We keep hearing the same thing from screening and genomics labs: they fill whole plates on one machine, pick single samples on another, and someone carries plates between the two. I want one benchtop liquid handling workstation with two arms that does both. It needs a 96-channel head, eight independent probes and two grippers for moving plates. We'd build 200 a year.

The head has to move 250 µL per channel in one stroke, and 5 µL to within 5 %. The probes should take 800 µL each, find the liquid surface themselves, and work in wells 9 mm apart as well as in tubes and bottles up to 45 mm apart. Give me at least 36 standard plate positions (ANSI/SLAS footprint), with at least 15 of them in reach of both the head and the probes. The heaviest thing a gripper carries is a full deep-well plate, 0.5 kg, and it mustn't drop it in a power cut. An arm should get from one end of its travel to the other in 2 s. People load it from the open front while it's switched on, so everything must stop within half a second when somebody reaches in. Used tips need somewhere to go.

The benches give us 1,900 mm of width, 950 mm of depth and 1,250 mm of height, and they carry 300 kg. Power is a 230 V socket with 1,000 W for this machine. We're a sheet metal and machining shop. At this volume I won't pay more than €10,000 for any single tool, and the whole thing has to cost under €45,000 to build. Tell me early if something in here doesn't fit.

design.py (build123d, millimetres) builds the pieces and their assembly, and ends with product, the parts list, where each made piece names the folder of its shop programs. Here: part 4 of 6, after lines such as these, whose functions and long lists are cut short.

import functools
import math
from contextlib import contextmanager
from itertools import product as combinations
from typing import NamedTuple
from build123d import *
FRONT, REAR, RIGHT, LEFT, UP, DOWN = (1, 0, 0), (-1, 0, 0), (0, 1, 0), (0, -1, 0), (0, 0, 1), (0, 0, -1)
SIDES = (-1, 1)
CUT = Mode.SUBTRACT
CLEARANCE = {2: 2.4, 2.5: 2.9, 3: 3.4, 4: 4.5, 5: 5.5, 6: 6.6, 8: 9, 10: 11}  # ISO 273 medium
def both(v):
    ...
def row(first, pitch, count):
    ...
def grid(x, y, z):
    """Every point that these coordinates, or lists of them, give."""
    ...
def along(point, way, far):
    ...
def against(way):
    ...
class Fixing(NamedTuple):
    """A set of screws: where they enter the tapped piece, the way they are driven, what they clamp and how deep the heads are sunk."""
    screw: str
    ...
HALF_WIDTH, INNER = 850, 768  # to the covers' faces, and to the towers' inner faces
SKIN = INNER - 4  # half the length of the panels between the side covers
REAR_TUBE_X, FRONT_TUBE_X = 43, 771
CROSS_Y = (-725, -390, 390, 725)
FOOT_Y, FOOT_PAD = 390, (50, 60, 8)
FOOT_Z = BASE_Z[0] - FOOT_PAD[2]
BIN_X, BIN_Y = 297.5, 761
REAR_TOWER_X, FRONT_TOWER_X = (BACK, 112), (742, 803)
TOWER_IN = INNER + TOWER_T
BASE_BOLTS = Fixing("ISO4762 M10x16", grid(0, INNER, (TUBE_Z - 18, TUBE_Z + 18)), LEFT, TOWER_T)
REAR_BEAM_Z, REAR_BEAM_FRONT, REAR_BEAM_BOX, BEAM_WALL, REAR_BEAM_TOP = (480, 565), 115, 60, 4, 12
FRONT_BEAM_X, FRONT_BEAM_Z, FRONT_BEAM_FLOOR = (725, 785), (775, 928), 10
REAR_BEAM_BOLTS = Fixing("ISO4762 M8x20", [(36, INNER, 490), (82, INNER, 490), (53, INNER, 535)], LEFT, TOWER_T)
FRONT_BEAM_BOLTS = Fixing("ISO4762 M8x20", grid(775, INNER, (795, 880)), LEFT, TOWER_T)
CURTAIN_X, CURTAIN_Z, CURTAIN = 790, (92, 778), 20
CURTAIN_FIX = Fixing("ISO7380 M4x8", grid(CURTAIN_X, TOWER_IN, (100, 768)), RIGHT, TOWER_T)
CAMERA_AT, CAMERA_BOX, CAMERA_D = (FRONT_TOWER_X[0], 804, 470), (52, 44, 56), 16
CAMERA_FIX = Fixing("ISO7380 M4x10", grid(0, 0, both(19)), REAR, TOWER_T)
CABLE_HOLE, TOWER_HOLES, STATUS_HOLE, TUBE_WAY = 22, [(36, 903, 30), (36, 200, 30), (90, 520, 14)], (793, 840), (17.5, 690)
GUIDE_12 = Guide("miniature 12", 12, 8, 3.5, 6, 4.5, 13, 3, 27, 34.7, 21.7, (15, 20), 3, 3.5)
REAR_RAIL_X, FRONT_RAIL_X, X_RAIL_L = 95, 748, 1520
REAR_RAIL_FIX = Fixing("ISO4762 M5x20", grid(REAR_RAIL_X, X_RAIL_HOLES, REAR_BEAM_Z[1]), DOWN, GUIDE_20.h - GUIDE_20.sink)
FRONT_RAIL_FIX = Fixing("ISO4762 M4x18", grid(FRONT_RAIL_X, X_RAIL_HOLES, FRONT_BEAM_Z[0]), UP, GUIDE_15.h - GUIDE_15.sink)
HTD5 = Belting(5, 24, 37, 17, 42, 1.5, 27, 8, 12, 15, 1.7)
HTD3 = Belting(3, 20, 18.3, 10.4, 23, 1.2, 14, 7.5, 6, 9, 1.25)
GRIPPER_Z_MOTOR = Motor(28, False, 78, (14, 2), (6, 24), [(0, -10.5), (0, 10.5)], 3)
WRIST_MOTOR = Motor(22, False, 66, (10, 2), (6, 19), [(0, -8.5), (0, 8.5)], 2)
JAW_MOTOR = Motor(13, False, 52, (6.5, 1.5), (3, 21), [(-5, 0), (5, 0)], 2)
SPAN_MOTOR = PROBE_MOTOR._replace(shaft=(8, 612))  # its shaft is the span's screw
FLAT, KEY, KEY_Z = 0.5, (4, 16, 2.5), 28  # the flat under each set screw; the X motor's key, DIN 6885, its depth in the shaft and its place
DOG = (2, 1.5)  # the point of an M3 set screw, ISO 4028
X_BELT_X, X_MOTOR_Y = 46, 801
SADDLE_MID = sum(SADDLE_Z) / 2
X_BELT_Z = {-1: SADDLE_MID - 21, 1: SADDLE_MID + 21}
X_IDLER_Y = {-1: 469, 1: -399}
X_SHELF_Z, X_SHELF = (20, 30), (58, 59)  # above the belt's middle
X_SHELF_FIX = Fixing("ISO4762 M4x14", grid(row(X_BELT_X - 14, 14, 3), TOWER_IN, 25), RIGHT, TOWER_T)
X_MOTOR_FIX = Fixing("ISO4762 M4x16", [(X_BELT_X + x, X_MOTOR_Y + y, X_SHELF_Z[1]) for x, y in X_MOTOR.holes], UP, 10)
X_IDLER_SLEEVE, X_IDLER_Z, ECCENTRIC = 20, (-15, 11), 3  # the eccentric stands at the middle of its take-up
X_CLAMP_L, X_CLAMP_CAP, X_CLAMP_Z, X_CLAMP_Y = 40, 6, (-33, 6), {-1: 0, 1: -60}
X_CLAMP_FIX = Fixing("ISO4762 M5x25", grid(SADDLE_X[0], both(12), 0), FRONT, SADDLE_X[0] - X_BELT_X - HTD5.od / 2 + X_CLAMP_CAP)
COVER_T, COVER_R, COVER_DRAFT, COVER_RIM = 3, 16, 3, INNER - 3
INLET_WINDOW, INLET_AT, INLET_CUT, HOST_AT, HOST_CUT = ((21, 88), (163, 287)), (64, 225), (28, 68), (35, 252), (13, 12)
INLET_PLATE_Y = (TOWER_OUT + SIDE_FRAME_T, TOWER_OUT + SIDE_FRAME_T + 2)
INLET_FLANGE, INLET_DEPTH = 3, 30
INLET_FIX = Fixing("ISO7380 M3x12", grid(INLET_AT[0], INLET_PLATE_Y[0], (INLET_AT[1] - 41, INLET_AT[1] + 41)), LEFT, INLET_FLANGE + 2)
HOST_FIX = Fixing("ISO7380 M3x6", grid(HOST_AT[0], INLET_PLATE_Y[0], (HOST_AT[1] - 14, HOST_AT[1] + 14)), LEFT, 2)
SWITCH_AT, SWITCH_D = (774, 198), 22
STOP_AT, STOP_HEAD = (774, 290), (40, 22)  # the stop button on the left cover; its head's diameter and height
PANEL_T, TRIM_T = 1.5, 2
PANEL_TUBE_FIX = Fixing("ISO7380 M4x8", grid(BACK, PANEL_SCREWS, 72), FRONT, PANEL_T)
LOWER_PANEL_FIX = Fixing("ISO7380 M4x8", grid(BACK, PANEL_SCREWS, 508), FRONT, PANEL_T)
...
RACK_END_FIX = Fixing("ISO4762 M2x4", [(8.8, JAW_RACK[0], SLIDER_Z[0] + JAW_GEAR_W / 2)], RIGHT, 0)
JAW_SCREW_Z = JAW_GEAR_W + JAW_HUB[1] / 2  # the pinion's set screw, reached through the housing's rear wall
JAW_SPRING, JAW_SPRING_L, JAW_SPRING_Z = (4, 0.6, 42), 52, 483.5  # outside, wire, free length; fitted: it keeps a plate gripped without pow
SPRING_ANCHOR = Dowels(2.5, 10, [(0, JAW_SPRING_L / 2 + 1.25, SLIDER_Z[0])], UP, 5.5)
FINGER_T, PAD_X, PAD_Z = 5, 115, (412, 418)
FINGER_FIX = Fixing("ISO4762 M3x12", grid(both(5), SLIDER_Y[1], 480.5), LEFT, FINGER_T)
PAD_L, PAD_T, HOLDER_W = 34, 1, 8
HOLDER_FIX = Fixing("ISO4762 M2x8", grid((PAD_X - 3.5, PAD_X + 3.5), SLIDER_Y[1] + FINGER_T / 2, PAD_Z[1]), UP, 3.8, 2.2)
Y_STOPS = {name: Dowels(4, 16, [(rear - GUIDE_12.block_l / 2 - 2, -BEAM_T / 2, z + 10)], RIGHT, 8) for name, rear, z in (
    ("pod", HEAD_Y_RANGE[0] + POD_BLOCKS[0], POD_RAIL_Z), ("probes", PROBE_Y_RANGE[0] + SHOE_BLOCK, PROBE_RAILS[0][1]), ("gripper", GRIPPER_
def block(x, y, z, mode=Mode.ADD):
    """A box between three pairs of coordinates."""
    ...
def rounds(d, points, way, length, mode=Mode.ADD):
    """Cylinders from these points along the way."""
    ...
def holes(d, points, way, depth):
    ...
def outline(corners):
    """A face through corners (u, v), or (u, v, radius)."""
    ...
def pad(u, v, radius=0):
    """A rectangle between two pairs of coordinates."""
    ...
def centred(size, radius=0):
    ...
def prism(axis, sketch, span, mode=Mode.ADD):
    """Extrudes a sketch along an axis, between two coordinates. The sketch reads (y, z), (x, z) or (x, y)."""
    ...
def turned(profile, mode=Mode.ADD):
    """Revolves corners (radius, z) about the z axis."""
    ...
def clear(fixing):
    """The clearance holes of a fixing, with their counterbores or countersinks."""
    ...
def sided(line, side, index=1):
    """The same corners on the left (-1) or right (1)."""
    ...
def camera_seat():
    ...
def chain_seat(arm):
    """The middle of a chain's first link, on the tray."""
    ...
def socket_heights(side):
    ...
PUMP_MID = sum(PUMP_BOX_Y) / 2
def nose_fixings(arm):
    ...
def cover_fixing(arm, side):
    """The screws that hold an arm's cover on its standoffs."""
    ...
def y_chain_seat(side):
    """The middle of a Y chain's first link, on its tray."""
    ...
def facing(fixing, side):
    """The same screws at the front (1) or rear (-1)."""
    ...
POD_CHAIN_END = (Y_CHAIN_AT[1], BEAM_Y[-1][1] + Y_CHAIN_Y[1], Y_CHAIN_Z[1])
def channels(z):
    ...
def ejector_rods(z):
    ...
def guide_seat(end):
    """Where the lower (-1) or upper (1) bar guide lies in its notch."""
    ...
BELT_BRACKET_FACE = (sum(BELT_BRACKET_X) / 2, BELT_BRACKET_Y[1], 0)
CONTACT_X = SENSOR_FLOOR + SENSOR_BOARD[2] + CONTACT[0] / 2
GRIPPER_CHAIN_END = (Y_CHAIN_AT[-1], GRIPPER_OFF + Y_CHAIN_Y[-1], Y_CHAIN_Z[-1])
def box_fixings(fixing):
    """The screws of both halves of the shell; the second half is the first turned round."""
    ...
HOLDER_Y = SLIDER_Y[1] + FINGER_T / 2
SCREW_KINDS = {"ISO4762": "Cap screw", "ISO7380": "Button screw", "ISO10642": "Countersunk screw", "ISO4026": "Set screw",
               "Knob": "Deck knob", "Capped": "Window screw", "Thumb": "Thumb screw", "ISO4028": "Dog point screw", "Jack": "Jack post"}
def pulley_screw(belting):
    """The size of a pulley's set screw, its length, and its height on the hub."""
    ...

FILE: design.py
def make_pump_carriage():
    with BuildPart() as carriage:
        prism("X", Pos(0, THUMB_Z) * centred((23.9, 10), 3), (2 * PUMP_SCREW_X + 0.05, -4))
        rounds(7, [(-4, 0, THUMB_Z)], FRONT, SYRINGE_X)
        holes(6.04, [(PUMP_SCREW_X, 0, THUMB_Z - 5)], UP, 10)
        holes(THUMB_FIX.d, THUMB_FIX.points, REAR, 6)
    return carriage.part


def make_valve():
    with BuildPart() as valve:
        rounds(VALVE[0], [(0, 0, 0)], FRONT, VALVE[1])
        chamfer(valve.edges().group_by(Axis.X)[-1], 0.8)
        holes(8.04, [(0, 0, 0)], FRONT, 14)
        holes(VALVE_PORT, [(SYRINGE_X, 0, -8)], DOWN, 10)
        clear(VALVE_FIX)
    return valve.part


def make_valve_plug():
    with BuildPart() as plug:
        rounds(8, [(-8, 0, 0)], FRONT, 22)
        holes(1.5, [(SYRINGE_X, 0, -4)], UP, 8)
    return plug.part


def make_syringe():
    r, bore, low, neck, collar = SYRINGE[0] / 2, SYRINGE[1] / 2 + 0.02, SYRINGE[2], VALVE_PORT / 2 - 0.005, -VALVE[0] / 2 - SYRINGE_COLLAR[1]
    with BuildPart() as barrel:
        turned([(bore, low), (r, low), (r, collar - 3), (r + 0.4, collar - 3), (r + 0.4, collar), (neck, collar), (neck, -8), (0.75, -8), (0.75, -21), (bore, -21)])
    return barrel.part


def make_syringe_collar():
    (d, long, flutes), top = SYRINGE_COLLAR, -VALVE[0] / 2
    with BuildPart() as collar:
        turned([(VALVE_PORT / 2, top - long), (d / 2 - 0.6, top - long), (d / 2, top - long + 0.6), (d / 2, top), (VALVE_PORT / 2, top)])
        holes(0.7, [(place.position.X, place.position.Y, top) for place in PolarLocations(d / 2, flutes)], DOWN, long)
    return collar.part


def make_syringe_plunger():
    with BuildPart() as plunger:
        turned([(0, THUMB_Z), (1.5, THUMB_Z), (1.5, -25), (SYRINGE[1] / 2, -25), (SYRINGE[1] / 2, -21), (0, -21)])
        rounds(9, [(-4, 0, THUMB_Z)], FRONT, 8)
        holes(CLEARANCE[4], [(-4, 0, THUMB_Z)], FRONT, 8)
    return plunger.part


def make_supply():
    wide, long, high = SUPPLY
    with BuildPart() as supply:
        block(both(wide / 2), both(long / 2), (0, high))
        block(both(wide / 2 - 2), (long / 2 - 17, long / 2), (18, high), CUT)  # the terminals' step
        holes(SUPPLY_FIX.d, SUPPLY_FIX.points, UP, 4)
    return supply.part


def make_fan():
    size, deep, _ = FAN
    with BuildPart() as fan:
        prism("Y", Pos(*FAN_AT) * centred((size, size), 4), (PANEL_T, PANEL_T + deep))
        holes(size - 3.6, [(FAN_AT[0], PANEL_T, FAN_AT[1])], RIGHT, deep)
        rounds(35, [(FAN_AT[0], PANEL_T, FAN_AT[1])], RIGHT, deep - 2)
        with Locations(*[Pos(FAN_AT[0], PANEL_T + deep / 2, FAN_AT[1]) * Rot(0, a, 0) * Rot(40, 0, 0) for a in row(0, 60, 3)]):
            Box(size - 3, 16, 1.2)
        holes(FAN_FIX.d, FAN_FIX.points, RIGHT, 8)
    return fan.part


def make_inlet():
    (x, z), y, (wide, high) = INLET_AT, INLET_PLATE_Y[1], INLET_CUT
    with BuildPart() as inlet:
        prism("Y", Pos(x, z) * centred((wide + 4, high + 22), 3), (y, y + INLET_FLANGE))
        prism("Y", Pos(x, z) * centred((wide - 0.4, high - 0.4), 2), (y - INLET_DEPTH, y))
        prism("Y", Pos(x, z - 16) * outline([(-8, -12), (3, -12), (8, -7), (8, 7), (3, 12), (-8, 12)]), (y - 14, y + 3), CUT)  # C14
        for dx, dz in ((-2, -7), (-2, 7), (2, 0)):
            block((x + dx - 2, x + dx + 2), (y - 14, y - 1), (z - 17 + dz, z - 15 + dz))
        prism("X", outline([(y + 3, z + 4), (y + 4, z + 4), (y + 4.5, z + 16), (y + 7, z + 28), (y + 3, z + 28)]), (x - 8, x + 8))  # the breaker's rocker
        clear(INLET_FIX)
    return inlet.part


def make_host_socket():
    (x, z), (y0, y1), (wide, high) = HOST_AT, INLET_PLATE_Y, HOST_CUT
    with BuildPart() as socket:
        prism("Y", Pos(x, z) * centred((wide, 36), 2), (y0 - 18, y0))
        prism("Y", Pos(x, z) * centred((wide - 0.4, high - 0.4), 1), (y0, y1))
        prism("Y", Pos(x, z) * centred((8.5, 7.8)), (y1 - 9, y1), CUT)  # USB B
        holes(HOST_FIX.d, HOST_FIX.points, LEFT, 6)
    return socket.part


def make_light_switch():
    r = SWITCH_D / 2
    with BuildPart() as switch:
        turned([(0, -30), (r, -30), (r, 0), (r + 1.5, 0), (r + 1.5, 1), (r, 2), (r - 3, 2), (r - 3, 1.4), (0, 1.4)])
    return switch.part


def make_stop_button():
    r, (wide, high) = SWITCH_D / 2, STOP_HEAD
    with BuildPart() as button:
        turned([(0, -30), (r, -30), (r, 0), (r + 3, 0), (r + 3, 3), (8, 3), (8, 10), (wide / 2, 10), (wide / 2, high, 4), (0, high)])
    return button.part


def make_switch_nut():
    with BuildPart() as nut:
        with BuildSketch(Plane.XY.offset(-COVER_T)):
            RegularPolygon(SWITCH_D / 2 + 1.5, 6, major_radius=False)
            Circle(SWITCH_D / 2, mode=CUT)
        extrude(amount=-3)
    return nut.part


def make_curtain_bar():
    with BuildPart() as bar:
        prism("Z", Pos(0, CURTAIN / 2) * centred((CURTAIN, CURTAIN), 2), CURTAIN_Z)
        holes(CURTAIN_FIX.d, [(0, 0, z) for _, _, z in CURTAIN_FIX.points], RIGHT, 8)
    return bar.part


def make_camera():
    r = CAMERA_D / 2
    with BuildPart() as camera:
        turned([(0, 1), (r - 3, 1), (r - 2, 0), (r, 0), (r, 22), (0, 22)])
    return camera.part


def make_status_bar():
    with BuildPart() as bar:
        prism("Y", outline([(-STATUS_BAR[0] / 2, 0), (STATUS_BAR[0] / 2, 0), (STATUS_BAR[0] / 2, STATUS_BAR[1], 1.5), (-STATUS_BAR[0] / 2, STATUS_BAR[1], 1.5)]), both(SKIN - 8))
    return bar.part


def make_deck_light():
    (wide, long, high), top = DECK_LIGHT, REAR_BEAM_Z[1] - REAR_BEAM_TOP
    with BuildPart() as light:
        prism("Y", pad((DECK_LIGHT_X - wide / 2, DECK_LIGHT_X + wide / 2), (top - high, top), 2), both(long / 2))
        clear(DECK_LIGHT_FIX)
    return light.part


def make_dsub():
    with BuildPart() as socket:
        prism("X", centred(DSUB, 1.5), (0, DSUB_FIX.grip))
        prism("X", outline([(-4, -8.2, 2), (4, -6.8, 2), (4, 6.8, 2), (-4, 8.2, 2)]), (0, 7))
        prism("X", centred((DSUB_CUT[0] - 0.5, DSUB_CUT[1] - 0.5), 2), (-10, 0))
        holes(1.1, grid(7, -1.4, row(-5.5, 2.75, 5)) + grid(7, 1.4, row(-4.1, 2.75, 4)), REAR, 4)
        clear(DSUB_FIX.shifted(-SOCKETS_X, -SOCKET_Y))
    return socket.part


USB_HUB_FIX = USB_FIX.shifted(-SOCKETS_X, -SOCKET_Y, -USB_Z[3])


def make_usb_hub():
    with BuildPart() as hub:
        prism("X", pad((-10, 19), both(USB_CUT[1] / 2 + 3), 2), (-38, -PANEL_T))
        prism("X", centred((USB_CUT[0] - 0.4, USB_CUT[1] - 0.4), 1), (-PANEL_T, 0))
        for z in USB_Z:
            block((-9, 0), both(6.2), (z - USB_Z[3] - 2.6, z - USB_Z[3] + 2.6), CUT)  # USB A
        holes(USB_FIX.d, USB_HUB_FIX.points, REAR, 6)
    return hub.part


def make_door_hinge():
    x = REAR_TOWER_X[1]
    with BuildPart() as hinge:
        block((x, x + HINGE_FIX.grip), (HINGE_Y - 1 - HINGE_LEAF, HINGE_Y), SOCKETS_Z)
        block((x + PANEL_T, x + PANEL_T + HINGE_DOOR_FIX.grip), (HINGE_Y, HINGE_Y + 1 + HINGE_LEAF), SOCKETS_Z)
        rounds(4, [(x + 2.5, HINGE_Y, SOCKETS_Z[0])], UP, SOCKETS_Z[1] - SOCKETS_Z[0])
        clear(HINGE_FIX)
        clear(HINGE_DOOR_FIX)
    return hinge.part


# ================================================================ Where every copy stands, and how it gets there
PLACES, BODIES, SCREWS, DOWELS = {}, {"frame": []}, {}, {}
JOINS, JOINTS, STOPS, LOOPS, COUPLES, FOLLOWERS, SPRINGS, DRIVES, TOOLS, CABLES = ([] for _ in range(10))
BENCHES = [[]]
HERE, QUARTER, FORWARD, TURNED, FLIPPED = Location(), Rot(0, 0, 90), Rot(0, 0, -90), Rot(0, 0, 180), Rot(180, 0, 0)
HAND = {-1: "Left", 1: "Right"}


def seat(point, way, across=None):
    """A place whose z axis points that way, and whose x axis points across."""
    return Location(Plane(point, x_dir=across, z_dir=way))


def step(copies, way=None, travel=0, **words):
    BENCHES[-1].append({"put": list(copies), **({"from": list(way), "travel": travel} if way else {}), **words})
    return copies[0] if len(copies) == 1 else copies


@contextmanager
def bench(name, way, travel):
    """What is put inside is built aside, and then goes in as one."""
    BENCHES.append([])
    yield
    steps = BENCHES.pop()
    BENCHES[-1].append({"group": name, "steps": steps})
    step(["@" + name], way, travel)


def join(how, first, *others):
    JOINS.extend([first, other, how] for other in others)


class Link(NamedTuple):
    """A body, and the origin that its pieces are placed from."""
    body: str
    origin: tuple = (0, 0, 0)

    def point(self, point):
        return [round(o + p, 3) for o, p in zip(self.origin, point)]

    def moved(self, x=0, y=0, z=0):
        return Link(self.body, tuple(self.point((x, y, z))))

    def add(self, name, place=HERE):
        PLACES.setdefault(name, []).append(Pos(self.origin) * place)
        BODIES[self.body].append(f"{name}-{len(PLACES[name])}")
        return BODIES[self.body][-1]

    def put(self, name, way=None, *places, travel=60):
        """Puts copies that come from that way."""
        return step([self.add(name, place) for place in places or [HERE]], way, travel)

    def screw(self, *fixings, travel=0):
        for fixing in fixings:
            kind, size = fixing.screw.split()
            name, back = f"{SCREW_KINDS[kind]} {size}", against(fixing.way)
            SCREWS[name] = fixing.screw
            copies = self.put(name, back, *[seat(along(p, back, fixing.grip), back) for p in fixing.points], travel=travel or math.ceil(fixing.length + fixing.sink) + 2)
        return copies

    def set_screw(self, d, long, place, bore, z, dog=False):
        """A set screw in a hub, from the hub's +x side down on to the shaft's flat, or with its point into the shaft's hole."""
        axis = Axis((bore / 2 - (DOG[1] if dog else FLAT), 0, z), REAR).located(place)
        self.screw(Fixing(f"ISO{4028 if dog else 4026} M{d}x{long}", [tuple(axis.position)], tuple(round(v, 6) for v in axis.direction), long))

    def press(self, dowels, into, name=None, frame=HERE):
        """Presses dowels into a copy; gives a list of them."""
        if not name:
            DOWELS[name := f"Dowel {dowels.d}x{dowels.length}"] = dowels[:2]
        back = against(dowels.way)
        places = [frame * seat(along(p, dowels.way, dowels.deep), back) for p in dowels.points]
        pins = [self.add(name, place) for place in places]
        step(pins, tuple(round(v, 6) for v in places[0].z_axis.direction), dowels.deep + 1)
        join("press", into, *pins)
        return pins

    def joint(self, kind, name, at, axis, span=None, **words):
        BODIES[name] = []
        JOINTS.append({"name": name, "type": kind, "on": self.body, "moves": name, "at": self.point(at), "axis": list(axis), **({"range": list(span)} if span else {}), **words})
        return Link(name, self.origin)

    def via(self, *points):
        return [[self.body, self.point(point)] for point in points]


FRAME = Link("frame")


def couple(follows, drive, between, **words):
    COUPLES.append({"follows": follows.body, "drive": drive.body, "between": list(between), **words})


def drive(link, motor, rated, peak, speed, **words):
    DRIVES.append({"joint": link.body, "by": list(motor), "rated": rated, "peak": peak, "speed": speed, **words})


def stop(link, at, *between):
    STOPS.append({"joint": link.body, "at": at, "between": list(between)})


def fit_motor(name, link, rotor, place, fixing, shaft=None, travel=100):
    back = against(tuple(round(v, 6) for v in place.z_axis.direction))
    motor = step([link.add(name, place), rotor.add(name + " shaft", shaft or place)], back, travel)
    link.screw(fixing)
    return motor


def fit_pulley(name, belting, rotor, place, way):
    pulley = rotor.put(name, way, place, travel=30)
    d, long, z = pulley_screw(belting)
    rotor.set_screw(d, long, place, belting.bore, z)
    return pulley


def fit_spacers(link, fixing):
    back = against(fixing.way)
    link.put("Spacer", back, *[seat(p, back) for p in fixing.points], travel=10)


def fit_earth(sheet):
    """A screw through the sheet, locked by a toothed washer and a nut of its own; the earth lead's ring lies on that nut, under a second washer and nut."""
    stud, high = EARTH_STUDS[sheet], 0
    FRAME.screw(stud)
    for name, t in EARTH_STACK:
        FRAME.put(name, stud.way, earth_seat(sheet) * Pos(0, 0, high), travel=stud.length)
        high += t


EARTH_STACK = [("Lock washer", LOCK_WASHER[2]), ("Earth nut", EARTH_NUT[1]), ("Ring terminal", RING_TERMINAL[2]), ("Lock washer", LOCK_WASHER[2]), ("Earth nut", EARTH_NUT[1])]


def earth_seat(sheet):
    stud = EARTH_STUDS[sheet]
    return seat(stud.points[0], stud.way, RIGHT if stud.way[1] == 0 else DOWN)


def fit_chain(link, name, place, fixing=CHAIN_FIX):
    """A chain, or its end bracket, and the screws in its first link."""
    fixing = fixing.placed(place)
    link.put(name, against(fixing.way), place, travel=30)
    link.screw(fixing, travel=X_CHAIN.high + 5)


def wind(link, name, place):
    return step([link.add(name, place)], in_place="wound")


def within(span, now):
    return (span[0] - now, span[1] - now)


BELT_RATIO = {belting: 360 / belting.lead for belting in (HTD5, HTD3)}  # degrees a millimetre
RACK_RATIO = math.degrees(1 / PINION_R)


def build_base():
    tubes = [FRAME.put("Rear tube")]
    crosses = FRAME.put("Cross tube", FRONT, *[Pos(0, y) if y > 0 else Pos(REAR_TUBE_X + FRONT_TUBE_X, y) * TURNED for y in CROSS_Y])
    short = FRAME.put("Short tube", UP, Pos(0, CROSS_Y[0] - CROSS_Y[2]), HERE, travel=80)
    for bay, tube in enumerate((short[0], FRAME.put("Middle tube", UP, travel=80), short[1])):
        join("weld", tube, *crosses[bay:bay + 2])
    tubes.append(FRAME.put("Front tube", FRONT))
    for tube, x in zip(tubes, (REAR_TUBE_X, FRONT_TUBE_X)):
        join("weld", tube, *crosses, FRAME.put("Tube end", RIGHT, Pos(x, 0)), FRAME.put("Tube end", LEFT, Pos(x, 0) * TURNED))
        join("weld", tube, *FRAME.put("Foot pad", DOWN, *[Pos(x, y, FOOT_Z) for y in both(FOOT_Y)]))
    FRAME.put("Levelling foot", DOWN, *[Pos(x, y) for x in (REAR_TUBE_X, FRONT_TUBE_X) for y in both(FOOT_Y)])
    for side in SIDES:
        FRAME.put(f"{HAND[side]} rear tower", (0, side, 0))
        FRAME.screw(BASE_BOLTS.shifted(REAR_TUBE_X).on(side))
        with bench(f"{HAND[side]} front tower", (0, side, 0), 80):
            FRAME.put(f"{HAND[side]} front tower")
            FRAME.put("Light curtain bar", (0, side, 0), Pos(CURTAIN_X, side * TOWER_IN) * (HERE if side > 0 else TURNED))
            FRAME.screw(CURTAIN_FIX.on(side))
            place = Pos(*sided([CAMERA_AT], side)[0]) * (HERE if side > 0 else FLIPPED)
            housing = FRAME.put("Camera housing", REAR, place)
            FRAME.screw(CAMERA_FIX.shifted(*CAMERA_AT).on(side))
            join("glue", housing, FRAME.put("Camera", (-1, -side, 0), place * camera_seat(), travel=30))
        FRAME.screw(BASE_BOLTS.shifted(FRONT_TUBE_X).on(side))
    fit_earth("Right rear tower")
    FRAME.put("Mains grommet 2.5", LEFT, seat((MAINS_TOWER_HOLE[0], INNER, MAINS_TOWER_HOLE[1]), LEFT), travel=8)


def build_rear_support(arms):
    with bench("rear support", FRONT, 150):
        FRAME.put("Rear support")
        FRAME.put("Deck light", FRONT)
        FRAME.screw(DECK_LIGHT_FIX)
        FRAME.put("Rear rail", UP, seat((REAR_RAIL_X, 0, REAR_BEAM_Z[1]), UP, RIGHT))
        FRAME.screw(REAR_RAIL_FIX)
        for arm, link in arms.items():
            for y in X_BLOCK_Y[arm][::arm]:
                link.put("Rear block", (0, arm, 0), seat((REAR_RAIL_X, y, REAR_BEAM_Z[1]), UP, RIGHT), travel=math.ceil(INNER + 50 - arm * (ARM_Y[arm] + y)))
    FRAME.screw(*[REAR_BEAM_BOLTS.on(side) for side in SIDES])
    buffers = {}
    for arm, link in arms.items():
        link.put(f"{HAND[arm]} saddle", UP)
        link.screw(*[SADDLE_BLOCK_FIX.shifted(y=y) for y in X_BLOCK_Y[arm]])
        for side, y in zip(SIDES, SADDLE_Y[arm]):
            buffers[arm, side] = link.put("Buffer", (0, side, 0), seat((REAR_RAIL_X, y, SADDLE_MID), (0, side, 0)), travel=10)
    for arm, link in arms.items():
        home = ARM_HOME[arm] - ARM_Y[arm]
        stop(link, home, buffers[arm, arm], f"{HAND[arm]} rear tower-1")
        stop(link, home - arm * X_TRAVEL, buffers[arm, -arm], buffers[-arm, arm])


def build_x_drive(arm, link):
    z, idler_y = X_BELT_Z[arm], X_IDLER_Y[arm]
    rotor = FRAME.joint("hinge", f"{link.body} rotor", (X_BELT_X, arm * X_MOTOR_Y, z), UP)
    idler = FRAME.joint("hinge", f"{link.body} idler", (X_BELT_X, idler_y, z), UP)
    with bench(f"{link.body} drive", UP, 400):
        FRAME.put("X motor shelf", None, Pos(0, 0, z) if arm > 0 else Pos(2 * X_BELT_X, 0, z) * TURNED)
        place = seat((X_BELT_X, arm * X_MOTOR_Y, z + X_SHELF_Z[1]), DOWN, FRONT)
        motor = fit_motor("X motor", FRAME, rotor, place, X_MOTOR_FIX.shifted(z=z).on(arm))
        rotor.put("Key", REAR, place, travel=6)
        pulley = fit_pulley("X pulley", HTD5, rotor, Pos(X_BELT_X, arm * X_MOTOR_Y, z), DOWN)
    FRAME.screw(X_SHELF_FIX.shifted(z=z).on(arm))
    axle = (X_BELT_X - ECCENTRIC, idler_y, REAR_BEAM_Z[1])
    if arm > 0:
        FRAME.put("Idler post", UP, Pos(axle))
    place = Pos(X_BELT_X, idler_y, z) * QUARTER
    _, wheel = step([FRAME.add("X idler sleeve", place), idler.add("X idler", place)], UP, 40)
    FRAME.screw(Fixing("ISO4762 M8x80" if arm > 0 else "ISO4762 M8x35", [axle], DOWN, z + X_IDLER_Z[1] - REAR_BEAM_Z[1]))
    belt = wind(FRAME, f"{HAND[arm]} X belt", seat((X_BELT_X, arm * X_MOTOR_Y, z), UP, (0, -arm, 0)))
    place = Pos(0, X_CLAMP_Y[arm], SADDLE_MID) * (FLIPPED if arm > 0 else HERE)
    clamp = link.put("X clamp", UP, place, travel=8) if arm < 0 else link.put("X clamp", LEFT, place, travel=90)
    link.put("X clamp cap", REAR, place, travel=10)
    link.screw(X_CLAMP_FIX.shifted(y=X_CLAMP_Y[arm], z=SADDLE_MID))
    couple(rotor, link, (pulley, clamp), belt=belt, ratio=BELT_RATIO[HTD5])
    couple(idler, rotor, (wheel, pulley), belt=belt)
    drive(link, motor, rated=150, peak=400, speed=700)


def build_y_drive(beam, carrier, face):
    """The motor, belt and clamp that move a carrier along the beam on its right."""
    rotor = beam.joint("hinge", f"{carrier.body} rotor", (Y_MOTOR_X, 0, Y_BELT_Z), UP)
    idler = beam.joint("hinge", f"{carrier.body} idler", (Y_IDLER_X, 0, Y_BELT_Z), UP)
    with bench(f"{carrier.body} drive", UP, 130):
        beam.put("Y motor shelf")
        motor = fit_motor("Y motor", beam, rotor, Pos(Y_MOTOR_X, 0, BEAM_Z[1]), Y_MOTOR_FIX)
        pulley = fit_pulley("Y pulley", HTD3, rotor, Pos(Y_MOTOR_X, 0, Y_BELT_Z) * FLIPPED, UP)
    beam.screw(Y_SHELF_FIX)
    place = Pos(Y_IDLER_X, 0, Y_BELT_Z)
    _, wheel = step([beam.add("Y idler sleeve", place), idler.add("Y idler", place)], UP, 40)
    beam.screw(Y_IDLER_FIX)
    clamp = carrier.put("Y clamp", UP, Pos(face), travel=40)
    belt = wind(beam, "Y belt", Pos(Y_MOTOR_X, 0, Y_BELT_Z))
    carrier.put("Y clamp cap", UP, Pos(face), travel=40)
    carrier.screw(Y_CLAMP_FIX.shifted(*face))
    couple(rotor, carrier, (pulley, clamp), belt=belt, ratio=BELT_RATIO[HTD3])
    couple(idler, rotor, (wheel, pulley), belt=belt)
    drive(carrier, motor, rated=60, peak=150, speed=400 if "gripper" in carrier.body else 500)

def build_pod(arm, pin):
    pod = arm.moved(HEAD_X).joint("slide", "head y", (0, 0, POD_RAIL_Z), FRONT, within(HEAD_Y_RANGE, HEAD_X))
    over_bin = {arm.body: ARM_HOME[-1] - ARM_Y[-1], pod.body: BIN_X - HEAD_X}  # elsewhere the positioners end the stroke sooner
    ram = pod.joint("slide", "head z", (0, 0, RAM_BLOCKS[0]), UP, (-HEAD_Z_TRAVEL, 0), after=over_bin)
    plunger = ram.joint("slide", "head d", (0, 0, D_CARRIER_TOP), UP, (-D_EJECT, D_STROKE))
    screw = pod.joint("hinge", "head z screw", (Z_SCREW_X, 0, POD_TOP), UP)
    z_rotor = pod.joint("hinge", "head z rotor", (Z_MOTOR_X, 0, POD_TOP), UP)
    d_rotor = ram.joint("hinge", "head d rotor", (0, 0, BRIDGE_Z[1]), UP)
    with bench("pod", FRONT, 480):
        for side in SIDES:
            with bench(f"{HAND[side]} cheek", (0, side, 0), 40):
                pod.put("Pod cheek", None, HERE if side > 0 else TURNED)
                blocks = pod.put("Size 12 block", (0, side, 0), *[seat((x, side * (CHEEK_Y[1] + GUIDE_12.top), POD_RAIL_Z), (0, -side, 0), FRONT) for x in POD_BLOCKS], travel=20)
                pod.screw(CHEEK_BLOCK_FIX.on(side))
                pod.put("Z rail", (0, -side, 0), seat((0, side * CHEEK_Y[0], 0), (0, -side, 0), UP), travel=20)
                pod.screw(Z_RAIL_FIX.on(side))
            if side < 0:
                pod.put("Cross bar", REAR, TURNED)
                pod.put("Cross bar", FRONT)
        pod.screw(*[facing(CROSS_BAR_FIX, side) for side in SIDES])
        with bench("ram", UP, 490):
            plunger.put("Plunger plate")
            plunger.put("Nut carrier", UP)
            plunger.screw(D_CARRIER_FIX)
            d_nut = plunger.put("D nut", UP)
            plunger.screw(D_NUT_FIX)
            with bench("d drive", UP, 40):
                ram.put("Motor bridge")
                d_motor = fit_motor("D motor", ram, d_rotor, Pos(0, 0, BRIDGE_Z[1]) * FLIPPED, D_MOTOR_FIX)
            for side in SIDES:
                ram.put("Ram plate", (0, side, 0), HERE if side > 0 else TURNED)
                ram.screw(BRIDGE_FIX.on(side))
                ram.put("Size 12 block", (0, side, 0), *[seat((0, side * CHEEK_Y[0], z), (0, -side, 0), UP) for z in RAM_BLOCKS], travel=20)
                ram.screw(RAM_BLOCK_FIX.on(side))
            ram.press(HEAD_DOWELS, ram.put("Head frame", DOWN))
            ram.screw(*[HEAD_FRAME_FIX.on(side) for side in SIDES])
            build_head(ram, plunger)
            ram.put("Yoke", UP)
            ram.screw(*[YOKE_FIX.on(side) for side in SIDES])
            buffer = ram.put("Buffer", UP, Pos(Z_BUFFER_AT), travel=10)
            z_nut = ram.put("Ball nut", DOWN, travel=30)
            ram.screw(Z_NUT_FIX)
        with bench("pod top", UP, 130):
            top = pod.put("Pod top")
            place = Pos(Z_MOTOR_X, 0, CHEEK_Z[1])
            z_motor = fit_motor("Head Z motor", pod, z_rotor, place, Z_MOTOR_FIX, place * QUARTER)
        pod.screw(*[POD_TOP_FIX.on(side) for side in SIDES])
        _, z_screw = step([pod.add("Screw support"), screw.add("Ball screw", Pos(Z_SCREW_X, 0) * QUARTER)], UP, 360)
        pod.screw(Z_SUPPORT_FIX)
        clip = screw.put("Screw clip", REAR, Pos(Z_SCREW_X, 0, Z_CLIP_Z), travel=20)
        join("snap", z_screw, clip)
        pulleys = [fit_pulley("Y pulley", HTD3, link, Pos(x, 0, Z_BELT_Z) * QUARTER, UP) for link, x in ((z_rotor, Z_MOTOR_X), (screw, Z_SCREW_X))]
        belt = wind(pod, "Z belt", Pos(Z_SCREW_X, 0, Z_BELT_Z))
        for side in SIDES:
            pod.put("Tower plate", (side, 0, 0), HERE if side > 0 else TURNED)
            pod.screw(facing(TOWER_PLATE_FIX, side))
    couple(screw, ram, (z_screw, z_nut), ratio=-360 / Z_LEAD, unit=True)
    couple(z_rotor, screw, pulleys, belt=belt)
    stop(pod, HEAD_Y_RANGE[0] - HEAD_X, blocks[0], pin)
    stop(ram, 0, buffer, top)
    stop(ram, -HEAD_Z_TRAVEL, z_nut, clip)
    stop(plunger, D_STROKE, d_nut, d_motor[1])
    couple(d_rotor, plunger, (d_motor[1], d_nut), ratio=-360 / D_LEAD, unit=True)
    drive(ram, z_motor, rated=630, peak=1900, speed=200, brake=True)
    drive(plunger, d_motor, rated=600, peak=1200, speed=40)
    return pod, ram, plunger


def build_head(ram, plunger):
    ejector = ram.joint("slide", "ejector", (0, 0, HEAD_Z[0]), UP, (-D_EJECT, 0))
    with bench("head", DOWN, 110):
        body = ram.put("Cylinder block")
        join("press", body, *ram.put("Mandrel", DOWN, *map(Pos, channels(HEAD_Z[0])), travel=10))
        springs = ram.put("Ejector spring", UP, *map(Pos, ejector_rods(EJECTOR_SPRING_Z[0])), travel=35)
        rods = []
        for x, y, z in ejector_rods(EJECTOR_SPRING_Z[1]):
            with bench(f"ejector rod {len(rods) + 1}", UP, 65):
                rods.append(ejector.put("Ejector rod", None, Pos(x, y)))
                join("snap", rods[-1], ejector.put("E-clip", REAR, Pos(x, y, z), travel=6))
        ram.put("O-ring", UP, *map(Pos, channels(SEAL_Z - O_RING_GLAND[1] + O_RING[1] / 2)), travel=3)
        ram.put("Head housing", UP, travel=30)
        ram.screw(HEAD_STACK_FIX)
        plate = ejector.put("Ejector plate", DOWN, travel=20)
        join("press", plate, *rods)
        pusher = plunger.put("Piston plate", UP, travel=40)
        plunger.put("Piston", UP, *map(Pos, channels(PISTON_PLATE_Z[1])), travel=95)
    ram.screw(HEAD_FIX)
    plunger.screw(PLUNGER_FIX)
    for spring, (x, y, _) in zip(springs, ejector_rods(0)):
        SPRINGS.append({"copy": spring, "from": ram.via((x, y, EJECTOR_SPRING_Z[0]))[0], "to": ejector.via((x, y, EJECTOR_SPRING_Z[1]))[0]})
    FOLLOWERS.append({"joint": ejector.body, "between": [rods[0], pusher], "toward": 1})
    stop(ejector, 0, plate, body)
    TOOLS.append({"on": body, "at": ram.point((0, 0, HEAD_Z[0] - MANDREL[4])), "payload_kg": 0.1})


def shaft_turn(k):
    """How far probe k's pinion stands turned, so that a tooth lies in a gap of the bar."""
    return (SHAFTS[k][1] - SHAFTS[0][1]) * RACK_RATIO * (-1) ** k


def shaft_seat(k, x):
    y, z = SHAFTS[k]
    return Pos(x, y, z) * Rot(shaft_turn(k), 0, 0) * seat((0, 0, 0), FRONT, (0, -math.copysign(1, y), 0))


def build_tip(name, probe, body, guide):
    """The level sensor on the bar's end, the stem with its mandrel, and the sleeve that the block pushes down when the bar overtravels."""
    sleeve = probe.joint("slide", f"{name} sleeve", (0, 0, SENSOR_Z[0]), UP, (-STRIP_STROKE, 0))
    (y0, y1), (z0, z1) = SENSOR_POCKET
    housing = probe.put("Sensor housing", REAR, travel=10)
    sensor = probe.put("Sensor board", FRONT, seat((SENSOR_FLOOR, (y0 + y1) / 2, (z0 + z1) / 2), FRONT, RIGHT), travel=10)
    join("glue", housing, sensor, probe.put("Lead boot", RIGHT, seat(LEAD_AT, RIGHT), travel=5))
    probe.screw(Fixing("ISO4028 M3x5", [(0, DOG[1] - BAR[1] / 2, BAR_PIN_Z)], RIGHT, 5))
    probe.put("Probe stem", DOWN, travel=20)
    join("solder", sensor, probe.put("Contact pin", FRONT, seat((CONTACT_X, STEM_NECK[0] / 2, CONTACT_Z), RIGHT), travel=10))
    probe.put("Sensor lid", FRONT, travel=10)
    probe.screw(SENSOR_LID_FIX)
    with bench(f"{name} sleeve", DOWN, 105):
        tube = sleeve.put("Strip sleeve")
        ear = sleeve.put("Strip ear", UP, travel=5)
        rod = sleeve.put("Strip rod", UP, Pos(*STRIP_ROD_AT), travel=5)
        join("press", ear, tube)
        join("glue", ear, rod)
    spring = probe.put("Strip spring", DOWN, Pos(0, 0, STEM_Z[0]), travel=35)
    mandrel = probe.put("Probe mandrel", DOWN, Pos(0, 0, STEM_Z[0]), travel=10)
    SPRINGS.append({"copy": spring, "from": probe.via((0, 0, STEM_Z[0]))[0], "to": sleeve.via((0, 0, STEM_Z[0] + STRIP_SPRING_L))[0]})
    FOLLOWERS.append({"joint": sleeve.body, "between": [rod, guide], "toward": 1})
    stop(sleeve, 0, ear, housing)
    stop(probe, PROBE_LIFT, housing, body)
    TOOLS.append({"on": mandrel, "at": probe.point((0, 0, STEM_Z[0] - PROBE_NOSE[1])), "payload_kg": 0.005})


class Probe(NamedTuple):
    """A probe's links, and the copies that meet its neighbours."""
    holder: Link
    bar: Link
    wheel: Link
    pinion: str
    body: str
    lid: str
    carriage: str


def build_probe(k, holder):
    """A guide block on its own rail carriage, with its pinion and bar."""
    name, side, (rail_side, rail_z) = f"probe {k + 1}", (-1) ** k, PROBE_RAILS[k % len(PROBE_RAILS)]
    probe = holder.joint("slide", f"{name} z", (0, 0, SHAFTS[k][1]), UP, (-PROBE_TRAVEL, PROBE_LIFT))
    wheel = holder.joint("hinge", f"{name} pinion", (0, *SHAFTS[k]), FRONT)
    with bench(name, FRONT, 45):
        body = holder.put("Probe block")
        join("press", body, holder.put("Pinion bush", FRONT, seat((-BLOCK_X[1], *SHAFTS[k]), REAR), travel=10))
        pinion = wheel.put("Probe pinion", FRONT, shaft_seat(k, 0), travel=10)
        bar = probe.put("Probe bar", FRONT, HERE if side > 0 else TURNED, travel=10)
        with bench(f"{name} lid", FRONT, 10):
            lid = holder.put("Block lid")
            join("press", lid, holder.put("Pinion bush", REAR, seat((BLOCK_X[1], *SHAFTS[k]), FRONT), travel=5))
        holder.screw(LID_FIX)
        guides = {}
        for end, far in ((-1, BAR_GUIDE_Z[-1] - BAR_Z[0]), (1, BAR_Z[1] - BAR_GUIDE_Z[1])):
            guides[end] = holder.put("Bar guide", (0, 0, end), guide_seat(end) * (HERE if side > 0 else TURNED), travel=far + 2)
            holder.screw(BAR_GUIDE_FIX.placed(guide_seat(end)))
        holder.put("Probe shoe", (0, rail_side, 0), Pos(0, 0, rail_z) * (HERE if rail_side > 0 else FLIPPED), travel=10)
        holder.screw(SHOE_FIX.shifted(z=rail_z).on(rail_side))
        carriage = holder.put("Size 12 block", (0, rail_side, 0), seat((SHOE_BLOCK, rail_side * (SHOE_Y[1] + GUIDE_12.top), rail_z), (0, -rail_side, 0), FRONT), travel=10)
        holder.screw(SHOE_BLOCK_FIX.shifted(z=rail_z).on(rail_side))
        if k == 0:
            holder.put("Belt bracket", REAR, travel=10)
            holder.screw(BELT_BRACKET_FIX)
        if k == PROBES - 1:
            holder.put("Block tab", FRONT, HERE, Pos(0, 0, sum(TAB_Z)) * FLIPPED, travel=10)
            holder.screw(*map(TAB_FIX.on, SIDES))
        build_tip(name, probe, body, guides[-1])
    couple(wheel, probe, (pinion, bar), ratio=-side * RACK_RATIO)
    return Probe(holder, probe, wheel, pinion, body, lid, carriage)


def build_levers(probes):
    """Each inner block carries a lever with equal arms, whose rollers run in upright tracks of its two neighbours: it stays midway between them, whatever the heights of the rails."""
    frame = seat((BLOCK_MID, LEVER_Y, LEVER_Z), LEFT, FRONT) * Rot(0, 0, 90 - LEVER_ANGLE)
    for k in range(1, PROBES - 1):
        holder = probes[k].holder
        lever = holder.joint("hinge", f"lever {k + 1}", (BLOCK_MID, LEVER_Y, LEVER_Z), LEFT)
        pivot, = holder.press(LEVER_PIVOT, probes[k].body)
        with bench(lever.body, LEFT, 10):
            bar = lever.put("Span lever", None, frame)
            for z in row(0, LEVER_BEARING[2], 2):
                outer, inner = step([lever.add("Lever bearing outer ring", frame * Pos(0, 0, z)), holder.add("Lever bearing inner ring", frame * Pos(0, 0, z))], LEFT, 8)
                join("glue", bar, outer)
                join("press", pivot, inner)
            places = {end: frame * Pos(end * LEVER_ARM, 0) * FLIPPED for end in SIDES}
            lever.put("Lever roller", RIGHT, *places.values(), travel=8)
        for end, place in places.items():
            at = (place * Pos(0, 0, ROLLER[2] + ROLLER[1] / 2)).position
            LOOPS.append({"between": [probes[k + end].holder.body, lever.body], "type": "slot", "at": lever.point(at), "axis": list(LEFT), "along": list(UP)})


def build_probes(arm, pin):
    """The belt moves the first block; a screw along the arm moves the last, and keeps pace when both are to travel."""
    first = arm.moved(PROBE_X).joint("slide", "probe y", (SHOE_BLOCK, SHOE_Y[1], PROBE_RAILS[0][1]), FRONT, within(PROBE_Y_RANGE, PROBE_X))
    holders = [first]
    for k in range(1, PROBES):
        side, z = PROBE_RAILS[k % len(PROBE_RAILS)]
        name = f"block {k + 1}" if k < PROBES - 1 else "span"
        holders.append(first.moved(k * WELL).joint("slide", name, (SHOE_BLOCK, side * SHOE_Y[1], z), FRONT, (round(-k * SPAN_RESERVE, 3), k * (SPAN_MOST - WELL)), after={first.body: -60}))
    rotors = [arm.joint("hinge", f"probe {k + 1} rotor", (BEAM_X[0], *SHAFTS[k]), FRONT) for k in range(PROBES)]
    span_rotor = arm.joint("hinge", "span rotor", (BEAM_X[0], *SPAN_AT), FRONT)
    screws = lambda k: PROBE_MOTOR_FIX._replace(points=PROBE_MOTOR_FIX.points[2 * k:2 * k + 2])
    motors = [fit_motor("Probe motor", arm, rotor, seat((BEAM_X[0], *SHAFTS[k]), FRONT, DOWN), screws(k), shaft_seat(k, BEAM_X[0])) for k, rotor in enumerate(rotors)]
    with bench("probes", FRONT, 430):
        probes = [build_probe(k, holder) for k, holder in enumerate(holders)]
        nut = holders[-1].put("Span nut", FRONT, travel=20)
        holders[-1].screw(SPAN_NUT_FIX)
        build_levers(probes)
    span_motor = fit_motor("Span motor", arm, span_rotor, seat((BEAM_X[0], *SPAN_AT), FRONT, DOWN), screws(PROBES), travel=SPAN_MOTOR.shaft[1] + 5)
    for probe, motor in zip(probes, motors):
        drive(probe.bar, motor, rated=25, peak=60, speed=300)
    couple(span_rotor, holders[-1], (span_motor[1], nut), ratio=-360 / SPAN_LEAD, unit=True)
    drive(holders[-1], span_motor, rated=20, peak=40, speed=100, **{"with": first.body})
    stop(first, PROBE_Y_RANGE[0] - PROBE_X, probes[0].carriage, pin)
    stop(holders[-1], round((1 - PROBES) * SPAN_RESERVE, 3), probes[-1].body, probes[-2].lid)
    return first, probes, rotors


def fit_shafts(arm, plate, probes, rotors):
    """One square shaft at a time, through the front plate and its pinion into the motor; the bushes shut them in."""
    for k, (probe, rotor) in enumerate(zip(probes, rotors)):
        shaft = rotor.put("Square shaft", FRONT, Pos(0, *SHAFTS[k]) * Rot(shaft_turn(k), 0, 0), travel=BEAM_X[1] + END_T - BEAM_X[0])
        couple(rotor, probe.wheel, (shaft, probe.pinion), ratio=1)
    join("press", plate, *arm.put("Bush", FRONT, *[seat((BEAM_X[1], y, z), FRONT) for y, z in (*SHAFTS, SPAN_AT)], travel=12))


def build_jaws(name, wrist):
    jaws = {1: wrist.joint("slide", f"{name} grip", (0, JAW_BLOCK_Y, JAW_ROOF), RIGHT, (0, JAW_TRAVEL)),
            -1: wrist.joint("slide", f"{name} second jaw", (0, -JAW_BLOCK_Y, JAW_ROOF), LEFT, (0, JAW_TRAVEL))}
    rotor = wrist.joint("hinge", f"{name} grip rotor", (0, 0, JAW_ROOF), UP)
    with bench(f"{name} jaws", DOWN, 60):
        housing = wrist.put("Jaw housing")
        join("glue", housing, wrist.put("Home magnet", UP, Pos(*HOME_SWITCH_AT, JAW_BOX_Z[1] - MAGNET[1]), travel=5))
        face, mesh = Pos(0, 0, JAW_BOX_Z[1]), TURNED
        motor = fit_motor("Jaw motor", wrist, rotor, face * FLIPPED, JAW_MOTOR_FIX, face * mesh * FLIPPED)
        shaft = wrist.put("Wrist shaft", UP)
        wrist.screw(WRIST_FIX)
        for side in SIDES:
            wrist.put("Jaw rail", DOWN, seat((0, 0, JAW_ROOF), DOWN, (0, side, 0)), travel=35)
            wrist.screw(JAW_RAIL_FIX.on(side))
        blocks, sliders = {}, {}
        for side, jaw in jaws.items():
            place = HERE if side > 0 else TURNED
            with bench(f"{name} {HAND[side].lower()} slider", (0, side, 0), 125):
                blocks[side] = jaw.put("Size 9 block", None, seat((0, side * JAW_BLOCK_Y, JAW_ROOF), DOWN, RIGHT))
                sliders[side] = jaw.put("Jaw slider", DOWN, place, travel=10)
                jaw.screw(facing(SLIDER_FIX.on(side), side), facing(RACK_END_FIX.on(side), side))
                jaw.press(SPRING_ANCHOR, sliders[side], "Spring anchor", place)
        for side, pin in zip(SIDES, wrist.press(JAW_STOPS, housing)):
            stop(jaws[side], JAW_TRAVEL, blocks[side], pin)
        place = Pos(0, 0, SLIDER_Z[0]) * mesh
        pinion = rotor.put("Jaw pinion", DOWN, place, travel=30)
        rotor.set_screw(2, 3, place, JAW_MOTOR.shaft[0], JAW_SCREW_Z)
        ends = [jaws[side].via((0, side * JAW_SPRING_L / 2, JAW_SPRING_Z))[0] for side in SIDES]
        SPRINGS.append({"copy": wrist.put("Jaw spring", DOWN, seat((0, -JAW_SPRING_L / 2, JAW_SPRING_Z), RIGHT), travel=10), "from": ends[0], "to": ends[1]})
        for side, jaw in jaws.items():
            shift = Pos(0, (side - 1) * HOLDER_Y)
            with bench(f"{name} {HAND[side].lower()} finger", (0, side, 0), 20):
                jaw.put("Finger", None, shift)
                holder = jaw.put("Pad holder", DOWN, shift, travel=10)
                jaw.screw(HOLDER_FIX.on(side))
                join("glue", holder, jaw.put("Finger pad", (0, -side, 0), Pos(PAD_X, side * (HOLDER_Y - (HOLDER_W + PAD_T) / 2), sum(PAD_Z) / 2), travel=10))
            jaw.screw(FINGER_FIX.on(side))
    ratio = math.degrees(1 / JAW_PINION_R)
    couple(rotor, jaws[1], (pinion, sliders[1]), ratio=ratio)
    couple(jaws[-1], rotor, (sliders[-1], pinion), ratio=1 / ratio)
    drive(jaws[1], motor, rated=30, peak=60, speed=30)
    TOOLS.append({"on": housing, "at": wrist.point((PAD_X, 0, sum(PAD_Z) / 2)), "payload_kg": 0.5})
    return shaft


def build_gripper(arm, beam, pin):
    name, x = f"{HAND[arm].lower()} gripper", GRIPPER_X[arm]
    sled = beam.moved(x, -GRIPPER_OFF).joint("slide", f"{name} y", (0, SLED_Y[1], GRIPPER_RAIL_Z), FRONT, within(GRIPPER_Y_RANGE, x))
    column = sled.joint("slide", f"{name} z", (COLUMN_X, COLUMN_BACK, COLUMN_BLOCKS[0]), UP, (-GRIPPER_TRAVEL, 0))
    wrist = column.joint("hinge", f"{name} wrist", (0, 0, BOX_Z[0] + BOX_BASE / 2), UP, both(180))
    z_rotor = sled.joint("hinge", f"{name} z rotor", (BRACKET_X[0], *COLUMN_PINION), FRONT)
    wrist_rotor = column.joint("hinge", f"{name} wrist rotor", (WRIST_MOTOR_X, 0, WRIST_PLATE_Z[1]), UP)
    hub_z = PINION_W + PINION_HUB[1] / 2
    with bench(name, FRONT, 290):
        top_stop, = sled.press(COLUMN_STOP, sled.put("Gripper sled"))
        sled.put("Size 9 block", LEFT, *[seat((COLUMN_X, COLUMN_BACK, z), RIGHT, UP) for z in COLUMN_BLOCKS], travel=20)
        sled.screw(COLUMN_BLOCK_FIX)
        blocks = sled.put("Size 12 block", RIGHT, *[seat((c, SLED_Y[1] + GUIDE_12.top, GRIPPER_RAIL_Z), LEFT, FRONT) for c in SLED_BLOCKS], travel=20)
        sled.screw(SLED_FIX)
        with bench(f"{name} column", UP, 110):
            rack = column.put("Gripper column")
            column.put("Column rail", RIGHT, seat((COLUMN_X, COLUMN_BACK, 0), RIGHT, UP), travel=20)
            column.screw(COLUMN_RAIL_FIX)
        with bench(f"{name} z drive", LEFT, 30):
            sled.put("Gripper bracket")
            z_motor = fit_motor("Gripper Z motor", sled, z_rotor, seat((BRACKET_X[0], *COLUMN_PINION), FRONT, RIGHT), GRIPPER_MOTOR_FIX)
            place = seat((COLUMN_X + PINION_W / 2, *COLUMN_PINION), REAR, RIGHT)
            z_pinion = z_rotor.put("Pinion", FRONT, place, travel=25)
            z_rotor.set_screw(3, 4, place, GRIPPER_Z_MOTOR.shaft[0], hub_z)
        sled.screw(BRACKET_FIX)
        with bench(f"{name} cap", DOWN, 60):
            cap = column.put("Gripper cap")
            column.put("Column chain foot", UP, travel=10)
            column.screw(Z_CHAIN_FOOT_FIX)
        column.screw(COLUMN_FIX)
        with bench(f"{name} wrist", DOWN, 40):
            base = column.put("Wrist base")
            column.put("Home switch", UP, Pos(*HOME_SWITCH_AT, BOX_Z[0] - HOME_SWITCH[2]), travel=20)
            rings = []
            for z in WRIST_BEARING_Z:
                if rings:
                    column.put("Bearing spacer", UP, travel=30)
                rings.append(step([column.add("Wrist bearing outer ring", Pos(0, 0, z)), wrist.add("Wrist bearing inner ring", Pos(0, 0, z))], UP, 30))
            join("press", base, *[outer for outer, _ in rings])
            join("press", build_jaws(name, wrist), *[inner for _, inner in rings])
            place = Pos(0, 0, BOX_Z[0] + BOX_BASE + 1)
            gear_wheel = wrist.put("Wrist gear", UP, place, travel=40)
            wrist.set_screw(3, 5, place, WRIST_BEARING[0], WRIST_GEAR[0] + WRIST_GEAR[2] / 2, dog=True)
            with bench(f"{name} wrist drive", UP, 40):
                column.put("Wrist motor plate")
                face, mesh = Pos(WRIST_MOTOR_X, 0, WRIST_PLATE_Z[1]), Rot(0, 0, 180 / PINION_TEETH)
                wrist_motor = fit_motor("Wrist motor", column, wrist_rotor, face * FLIPPED, WRIST_MOTOR_FIX, face * mesh * FLIPPED)
                place = Pos(WRIST_MOTOR_X, 0, WRIST_PLATE_Z[0] - 0.5 - PINION_HUB[1] - PINION_W) * mesh
                wrist_pinion = wrist_rotor.put("Pinion", DOWN, place, travel=25)
                wrist_rotor.set_screw(3, 4, place, WRIST_MOTOR.shaft[0], hub_z)
            column.screw(WRIST_PLATE_FIX)
        for half, (way, place) in enumerate(((RIGHT, HERE), (LEFT, TURNED))):
            column.put("Gripper shell", way, place, travel=30)
            column.screw(box_fixings(BOX_BASE_FIX)[half], box_fixings(BOX_CAP_FIX)[half])
    couple(z_rotor, column, (z_pinion, rack), ratio=RACK_RATIO)
    couple(wrist_rotor, wrist, (wrist_pinion, gear_wheel), ratio=-WRIST_TEETH / PINION_TEETH)
    stop(sled, GRIPPER_Y_RANGE[0] - x, blocks[0], pin)
    stop(column, 0, cap, top_stop)
    drive(column, z_motor, rated=50, peak=120, speed=200, brake=True)
    drive(wrist, wrist_motor, rated=0.5, peak=1.2, speed=180)
    return sled, column, wrist

def fit_lead_carriers(arm, link, sled, pod):
    """The posts that carry the gripper's leads across the arm, and the chains' ends on the sled and the pod."""
    posts = LOOM_POSTS[arm].points
    link.put(f"Standoff {STANDOFF_L[1]}", UP, *map(Pos, posts), travel=10)
    link.put("Loom clip", UP, *[Pos(p) * Pos(-LOOM_CLIP[2], 0, STANDOFF_L[1]) for p in posts], travel=20)
    link.screw(*[LOOM_CLIP_FIX.shifted(*p) for p in posts])
    sled.put("Chain mast", UP, travel=20)
    sled.screw(MAST_FIX)
    fit_chain(sled, "Gripper chain end", Pos(GRIPPER_CHAIN_END) * FORWARD)
    fit_chain(sled, "Column chain", Z_CHAIN_SEAT, Z_CHAIN_FIX)
    if arm < 0:
        pod.put("Pod bracket", RIGHT, travel=20)
        pod.screw(POD_BRACKET_FIX)
        fit_chain(pod, "Pod chain end", Pos(POD_CHAIN_END) * FORWARD)


def build_arm(arm, link):
    """Both beams between their end plates, with all that runs on them."""
    beams, pins = {side: link.moved(y=y) for side, y in zip(SIDES, BEAM_Y[arm])}, {}
    with bench(f"{HAND[arm]} arm", UP, 650):
        link.put(f"{HAND[arm]} rear plate")
        for side, beam in beams.items():
            with bench(f"{HAND[arm]} arm, {HAND[side].lower()} beam", (0, side, 0), 40):
                pins[side], = beam.press(Y_STOPS["gripper" if side < 0 else "pod" if arm < 0 else "probes"], beam.put("Arm beam"))
                for face, z in [(-1, GRIPPER_RAIL_Z)] * (side < 0) + [(-side, POD_RAIL_Z)] + [(-side, GRIPPER_RAIL_Z)] * (arm > 0):
                    beam.put("Y rail", (0, face, 0), seat((0, face * BEAM_T / 2, z), (0, face, 0), FRONT), travel=20)
                    beam.screw(Y_RAIL_FIX.shifted(z=z).on(face))
                for x in DRIVE_BOARDS[arm] if side > 0 else ():
                    fit_spacers(beam, DRIVE_BOARD_FIX.shifted(x))
                    beam.put("Drive board", RIGHT, seat((x, BEAM_T / 2 + SPACER[1], DRIVE_BOARD_Z), RIGHT, REAR), travel=20)
                    beam.screw(DRIVE_BOARD_FIX.shifted(x))
            beam.screw(BEAM_REAR_FIX.on(side))
        pipettor = (build_pod if arm < 0 else build_probes)(link, pins[1])
        gripper = build_gripper(arm, beams[-1], pins[-1])
        plate = link.put(f"{HAND[arm]} front plate", FRONT)
        link.screw(*[BEAM_FRONT_FIX.shifted(y=y) for y in BEAM_Y[arm]])
        if arm > 0:
            fit_shafts(link, plate, *pipettor[1:])
        link.put("Hanger", UP)
        link.screw(HANGER_FIX)
        build_y_drive(beams[-1], gripper[0], (0, SLED_Y[1], 0))
        build_y_drive(beams[1], pipettor[0], (0, CHEEK_Y[1], 0) if arm < 0 else BELT_BRACKET_FACE)
        link.put("Chain bracket", UP, travel=20)
        link.screw(CHAIN_BRACKET_FIX)
        fit_chain(link, "Chain end", Pos(CHAIN_X, CHAIN_AT[arm], CHAIN_Z[1]))
        fit_lead_carriers(arm, link, gripper[0], pipettor[0])
        cover_arm(arm, link)
    link.screw(SADDLE_FIX[arm])
    return pipettor, gripper


def build_front_support(arms):
    with bench("front support", UP, 200):
        FRAME.put("Front support")
        FRAME.put("Front rail", DOWN, seat((FRONT_RAIL_X, 0, FRONT_BEAM_Z[0]), DOWN, RIGHT))
        FRAME.screw(FRONT_RAIL_FIX)
        for arm, link in arms.items():
            link.put("Front block", (0, arm, 0), seat((FRONT_RAIL_X, 0, FRONT_BEAM_Z[0]), DOWN, RIGHT), travel=INNER + 50 - arm * ARM_Y[arm])
    FRAME.screw(*[FRONT_BEAM_BOLTS.on(side) for side in SIDES])
    for arm, link in arms.items():
        link.screw(HANGER_BLOCK_FIX)
        link.put(f"{HAND[arm]} nose", DOWN, travel=190)
        link.screw(*nose_fixings(arm))


def cover_arm(arm, link):
    for side, y in zip(SIDES, BEAM_Y[arm]):
        out = (0, side, 0)
        carrier = "Gripper" if side < 0 else "Pod" if arm < 0 else None
        under_tray = lambda point: bool(carrier) and point[2] > Y_TRAY_WEB[0]
        for point in STANDOFF_FIX.on(side).shifted(y=y).points:
            link.put(f"Standoff {STANDOFF_L[side] - TRIM_T * under_tray(point)}", out, seat(point, out), travel=10)
        if carrier:
            with bench(f"{HAND[arm]} arm, {carrier.lower()} tray", out, 60):
                link.moved(y=y).put(f"{carrier} tray")
                fit_chain(link.moved(y=y), f"{carrier} chain", Pos(y_chain_seat(side)) * FORWARD)
        with bench(f"{HAND[arm]} arm, {HAND[side].lower()} cover", out, 60):
            link.put(f"{HAND[arm]} arm {'outer' if side == arm else 'inner'} cover")
            if side == arm == 1:
                link.put("Lead socket", DOWN, travel=20)
                link.screw(LEAD_SOCKET_FIX)
                link.put("Tube guide", UP, travel=25)
                link.screw(TUBE_GUIDE_FIX)
        link.screw(cover_fixing(arm, side))


def build_pumps():
    pumps = [FRAME.moved(PUMP_FACE, y, z) for z in VALVE_Z for y in PUMP_Y]
    with bench("pump housing", FRONT, 25):
        FRAME.put("Pump housing")
        FRAME.put("Manifold", RIGHT, Pos(MANIFOLD_AT), travel=20)
        FRAME.screw(MANIFOLD_FIX.shifted(*MANIFOLD_AT))
        manifold = FRAME.moved(*MANIFOLD_AT)
        manifold.put("Inlet fitting", DOWN, seat((GALLERY[0], 0, 0), DOWN), travel=10)
        manifold.put("Port fitting", REAR, *[seat(p, REAR, RIGHT) for p in MANIFOLD_PORTS], travel=8)
        with bench("pump plate", FRONT, 130):
            FRAME.put("Pump plate", None, Pos(0, PUMP_MID))
            for k, pump in enumerate(pumps, 1):
                carriage = pump.joint("slide", f"pump {k}", (PUMP_SCREW_X, 0, THUMB_Z), UP, (-PUMP_STROKE, 0))
                rotor = pump.joint("hinge", f"pump {k} rotor", (PUMP_SCREW_X, 0, THUMB_Z), UP)
                valve = pump.joint("hinge", f"valve {k}", (0, 0, 0), FRONT, (0, 240))
                case, screw, nut, plug = step([pump.add("Pump"), rotor.add("Pump screw"), carriage.add("Pump carriage"), valve.add("Valve plug")], REAR, 30)
                pump.screw(PUMP_FIX)
                pump.put("Valve", FRONT, travel=20)
                pump.screw(VALVE_FIX)
                step([pump.add("Syringe", Pos(SYRINGE_X, 0)), pump.add("Syringe collar", Pos(SYRINGE_X, 0)), carriage.add("Syringe plunger", Pos(SYRINGE_X, 0))], path=[[0, 0, -8], [20, 0, 0]])
                carriage.screw(THUMB_FIX)
                couple(rotor, carriage, (screw, nut), ratio=-360 / PUMP_LEAD, unit=True)
                drive(carriage, (case, screw), rated=70, peak=100, speed=30)
                drive(valve, (case, plug), rated=0.3, peak=0.4, speed=360)
            for z in VALVE_Z:
                FRAME.put("Pump hood", FRONT, Pos(PUMP_FACE, PUMP_MID, z), travel=30)
                FRAME.screw(*[fixing.shifted(PUMP_FACE, PUMP_MID, z) for fixing in (PUMP_HOOD_FIX, PUMP_HOOD_LOCK, PUMP_FACE_SCREWS)])
        FRAME.screw(*[PUMP_PLATE_FIX.on(side).shifted(y=PUMP_MID) for side in SIDES])
    FRAME.screw(PUMP_BOX_FIX)
    return pumps


def build_rear():
    for side in SIDES:
        flip = HERE if side > 0 else Pos(0, 0, sum(SOCKETS_Z)) * FLIPPED
        with bench(f"{HAND[side]} sockets", (0, -side, 0), 50):
            FRAME.put(f"{HAND[side]} socket panel")
            FRAME.put("USB hub", REAR, Pos(SOCKETS_X, side * SOCKET_Y, USB_Z[3]) * (HERE if side > 0 else FLIPPED), travel=20)
            FRAME.screw(USB_FIX.on(side))
            FRAME.put("CAN socket", FRONT, *[Pos(SOCKETS_X, side * SOCKET_Y, z) for z in socket_heights(side)], travel=15)
            FRAME.screw(DSUB_FIX._replace(points=[p for z in socket_heights(side) for p in DSUB_FIX.shifted(z=z).on(side).points]))
        FRAME.screw(SOCKETS_FIX.on(side))
        FRAME.put("Tower door", FRONT, flip)
        FRAME.put("Door hinge", FRONT, flip)
        FRAME.screw(HINGE_FIX.on(side), HINGE_DOOR_FIX.on(side), DOOR_KNOBS.on(side))
    with bench("rear panel", REAR, 160):
        FRAME.put("Lower rear panel")
        pumps = build_pumps()
    FRAME.screw(PANEL_TUBE_FIX, LOWER_PANEL_FIX)
    with bench("rear shelf", UP, 100):
        FRAME.put("Rear shelf")
        fit_earth("Rear shelf")
        FRAME.put("Chain grommet", UP, *[Pos(x, y, SHELF_Z) for x, y in SHELF_HOLES.values()], travel=8)
        FRAME.put("P-clip", UP, *map(Pos, P_CLIP_AT), travel=15)
        FRAME.screw(P_CLIP_FIX)
        for name, (_, places) in SWITCHGEAR.items():
            for y in places:
                FRAME.put(name, UP, Pos(SUPPLY_X, y, SHELF_Z))
                FRAME.screw(SWITCHGEAR_FIX.shifted(SUPPLY_X, y, SHELF_Z))
        for volts, y in zip((48, 24), SUPPLY_Y):
            FRAME.put(f"Supply {volts} V", UP, Pos(SUPPLY_X, y, SHELF_Z))
            FRAME.screw(SUPPLY_FIX.shifted(SUPPLY_X, y, SHELF_Z))
        fit_spacers(FRAME, CONTROLLER_FIX)
        FRAME.put("Controller board", UP, Pos(*CONTROLLER_AT, SHELF_Z + SPACER[1]) * QUARTER)
        FRAME.screw(CONTROLLER_FIX)
        for y in HOOD_ENDS:
            FRAME.put("Hood end", UP, Pos(0, y))
            FRAME.screw(HOOD_END_FIX.shifted(y=y))
        FRAME.put("Mains grommet 1.5", RIGHT, seat((MAINS_HOOD_HOLE[0], HOOD_ENDS[1] + PANEL_T, MAINS_HOOD_HOLE[1]), RIGHT), travel=8)
        FRAME.put("Fan", UP, Pos(0, HOOD_ENDS[0]), travel=110)
        FRAME.screw(FAN_FIX.shifted(y=HOOD_ENDS[0]))
    FRAME.screw(*[SHELF_END_FIX.on(side) for side in SIDES])
    with bench("upper rear panel", REAR, 60):
        FRAME.put("Upper rear panel")
        FRAME.put("Chain tray", FRONT)
        FRAME.screw(TRAY_FIX)
        for arm in SIDES:
            fit_chain(FRAME, f"{HAND[arm]} chain", Pos(chain_seat(arm)) * (HERE if arm > 0 else TURNED))
    FRAME.screw(UPPER_PANEL_FIX, SHELF_REAR_FIX)
    join("glue", "Rear support-1", step([FRAME.add("Tube sleeve", Pos(*TUBE_WAY, TUBE_SLEEVE_Z[0]))], path=[[0, 0, 110], [200, 0, 0], [0, 0, 400]]))
    with bench("hood", UP, 160):
        FRAME.put("Hood")
        fit_earth("Hood")
    FRAME.screw(HOOD_FRONT_FIX, HOOD_REAR_FIX)
    return pumps
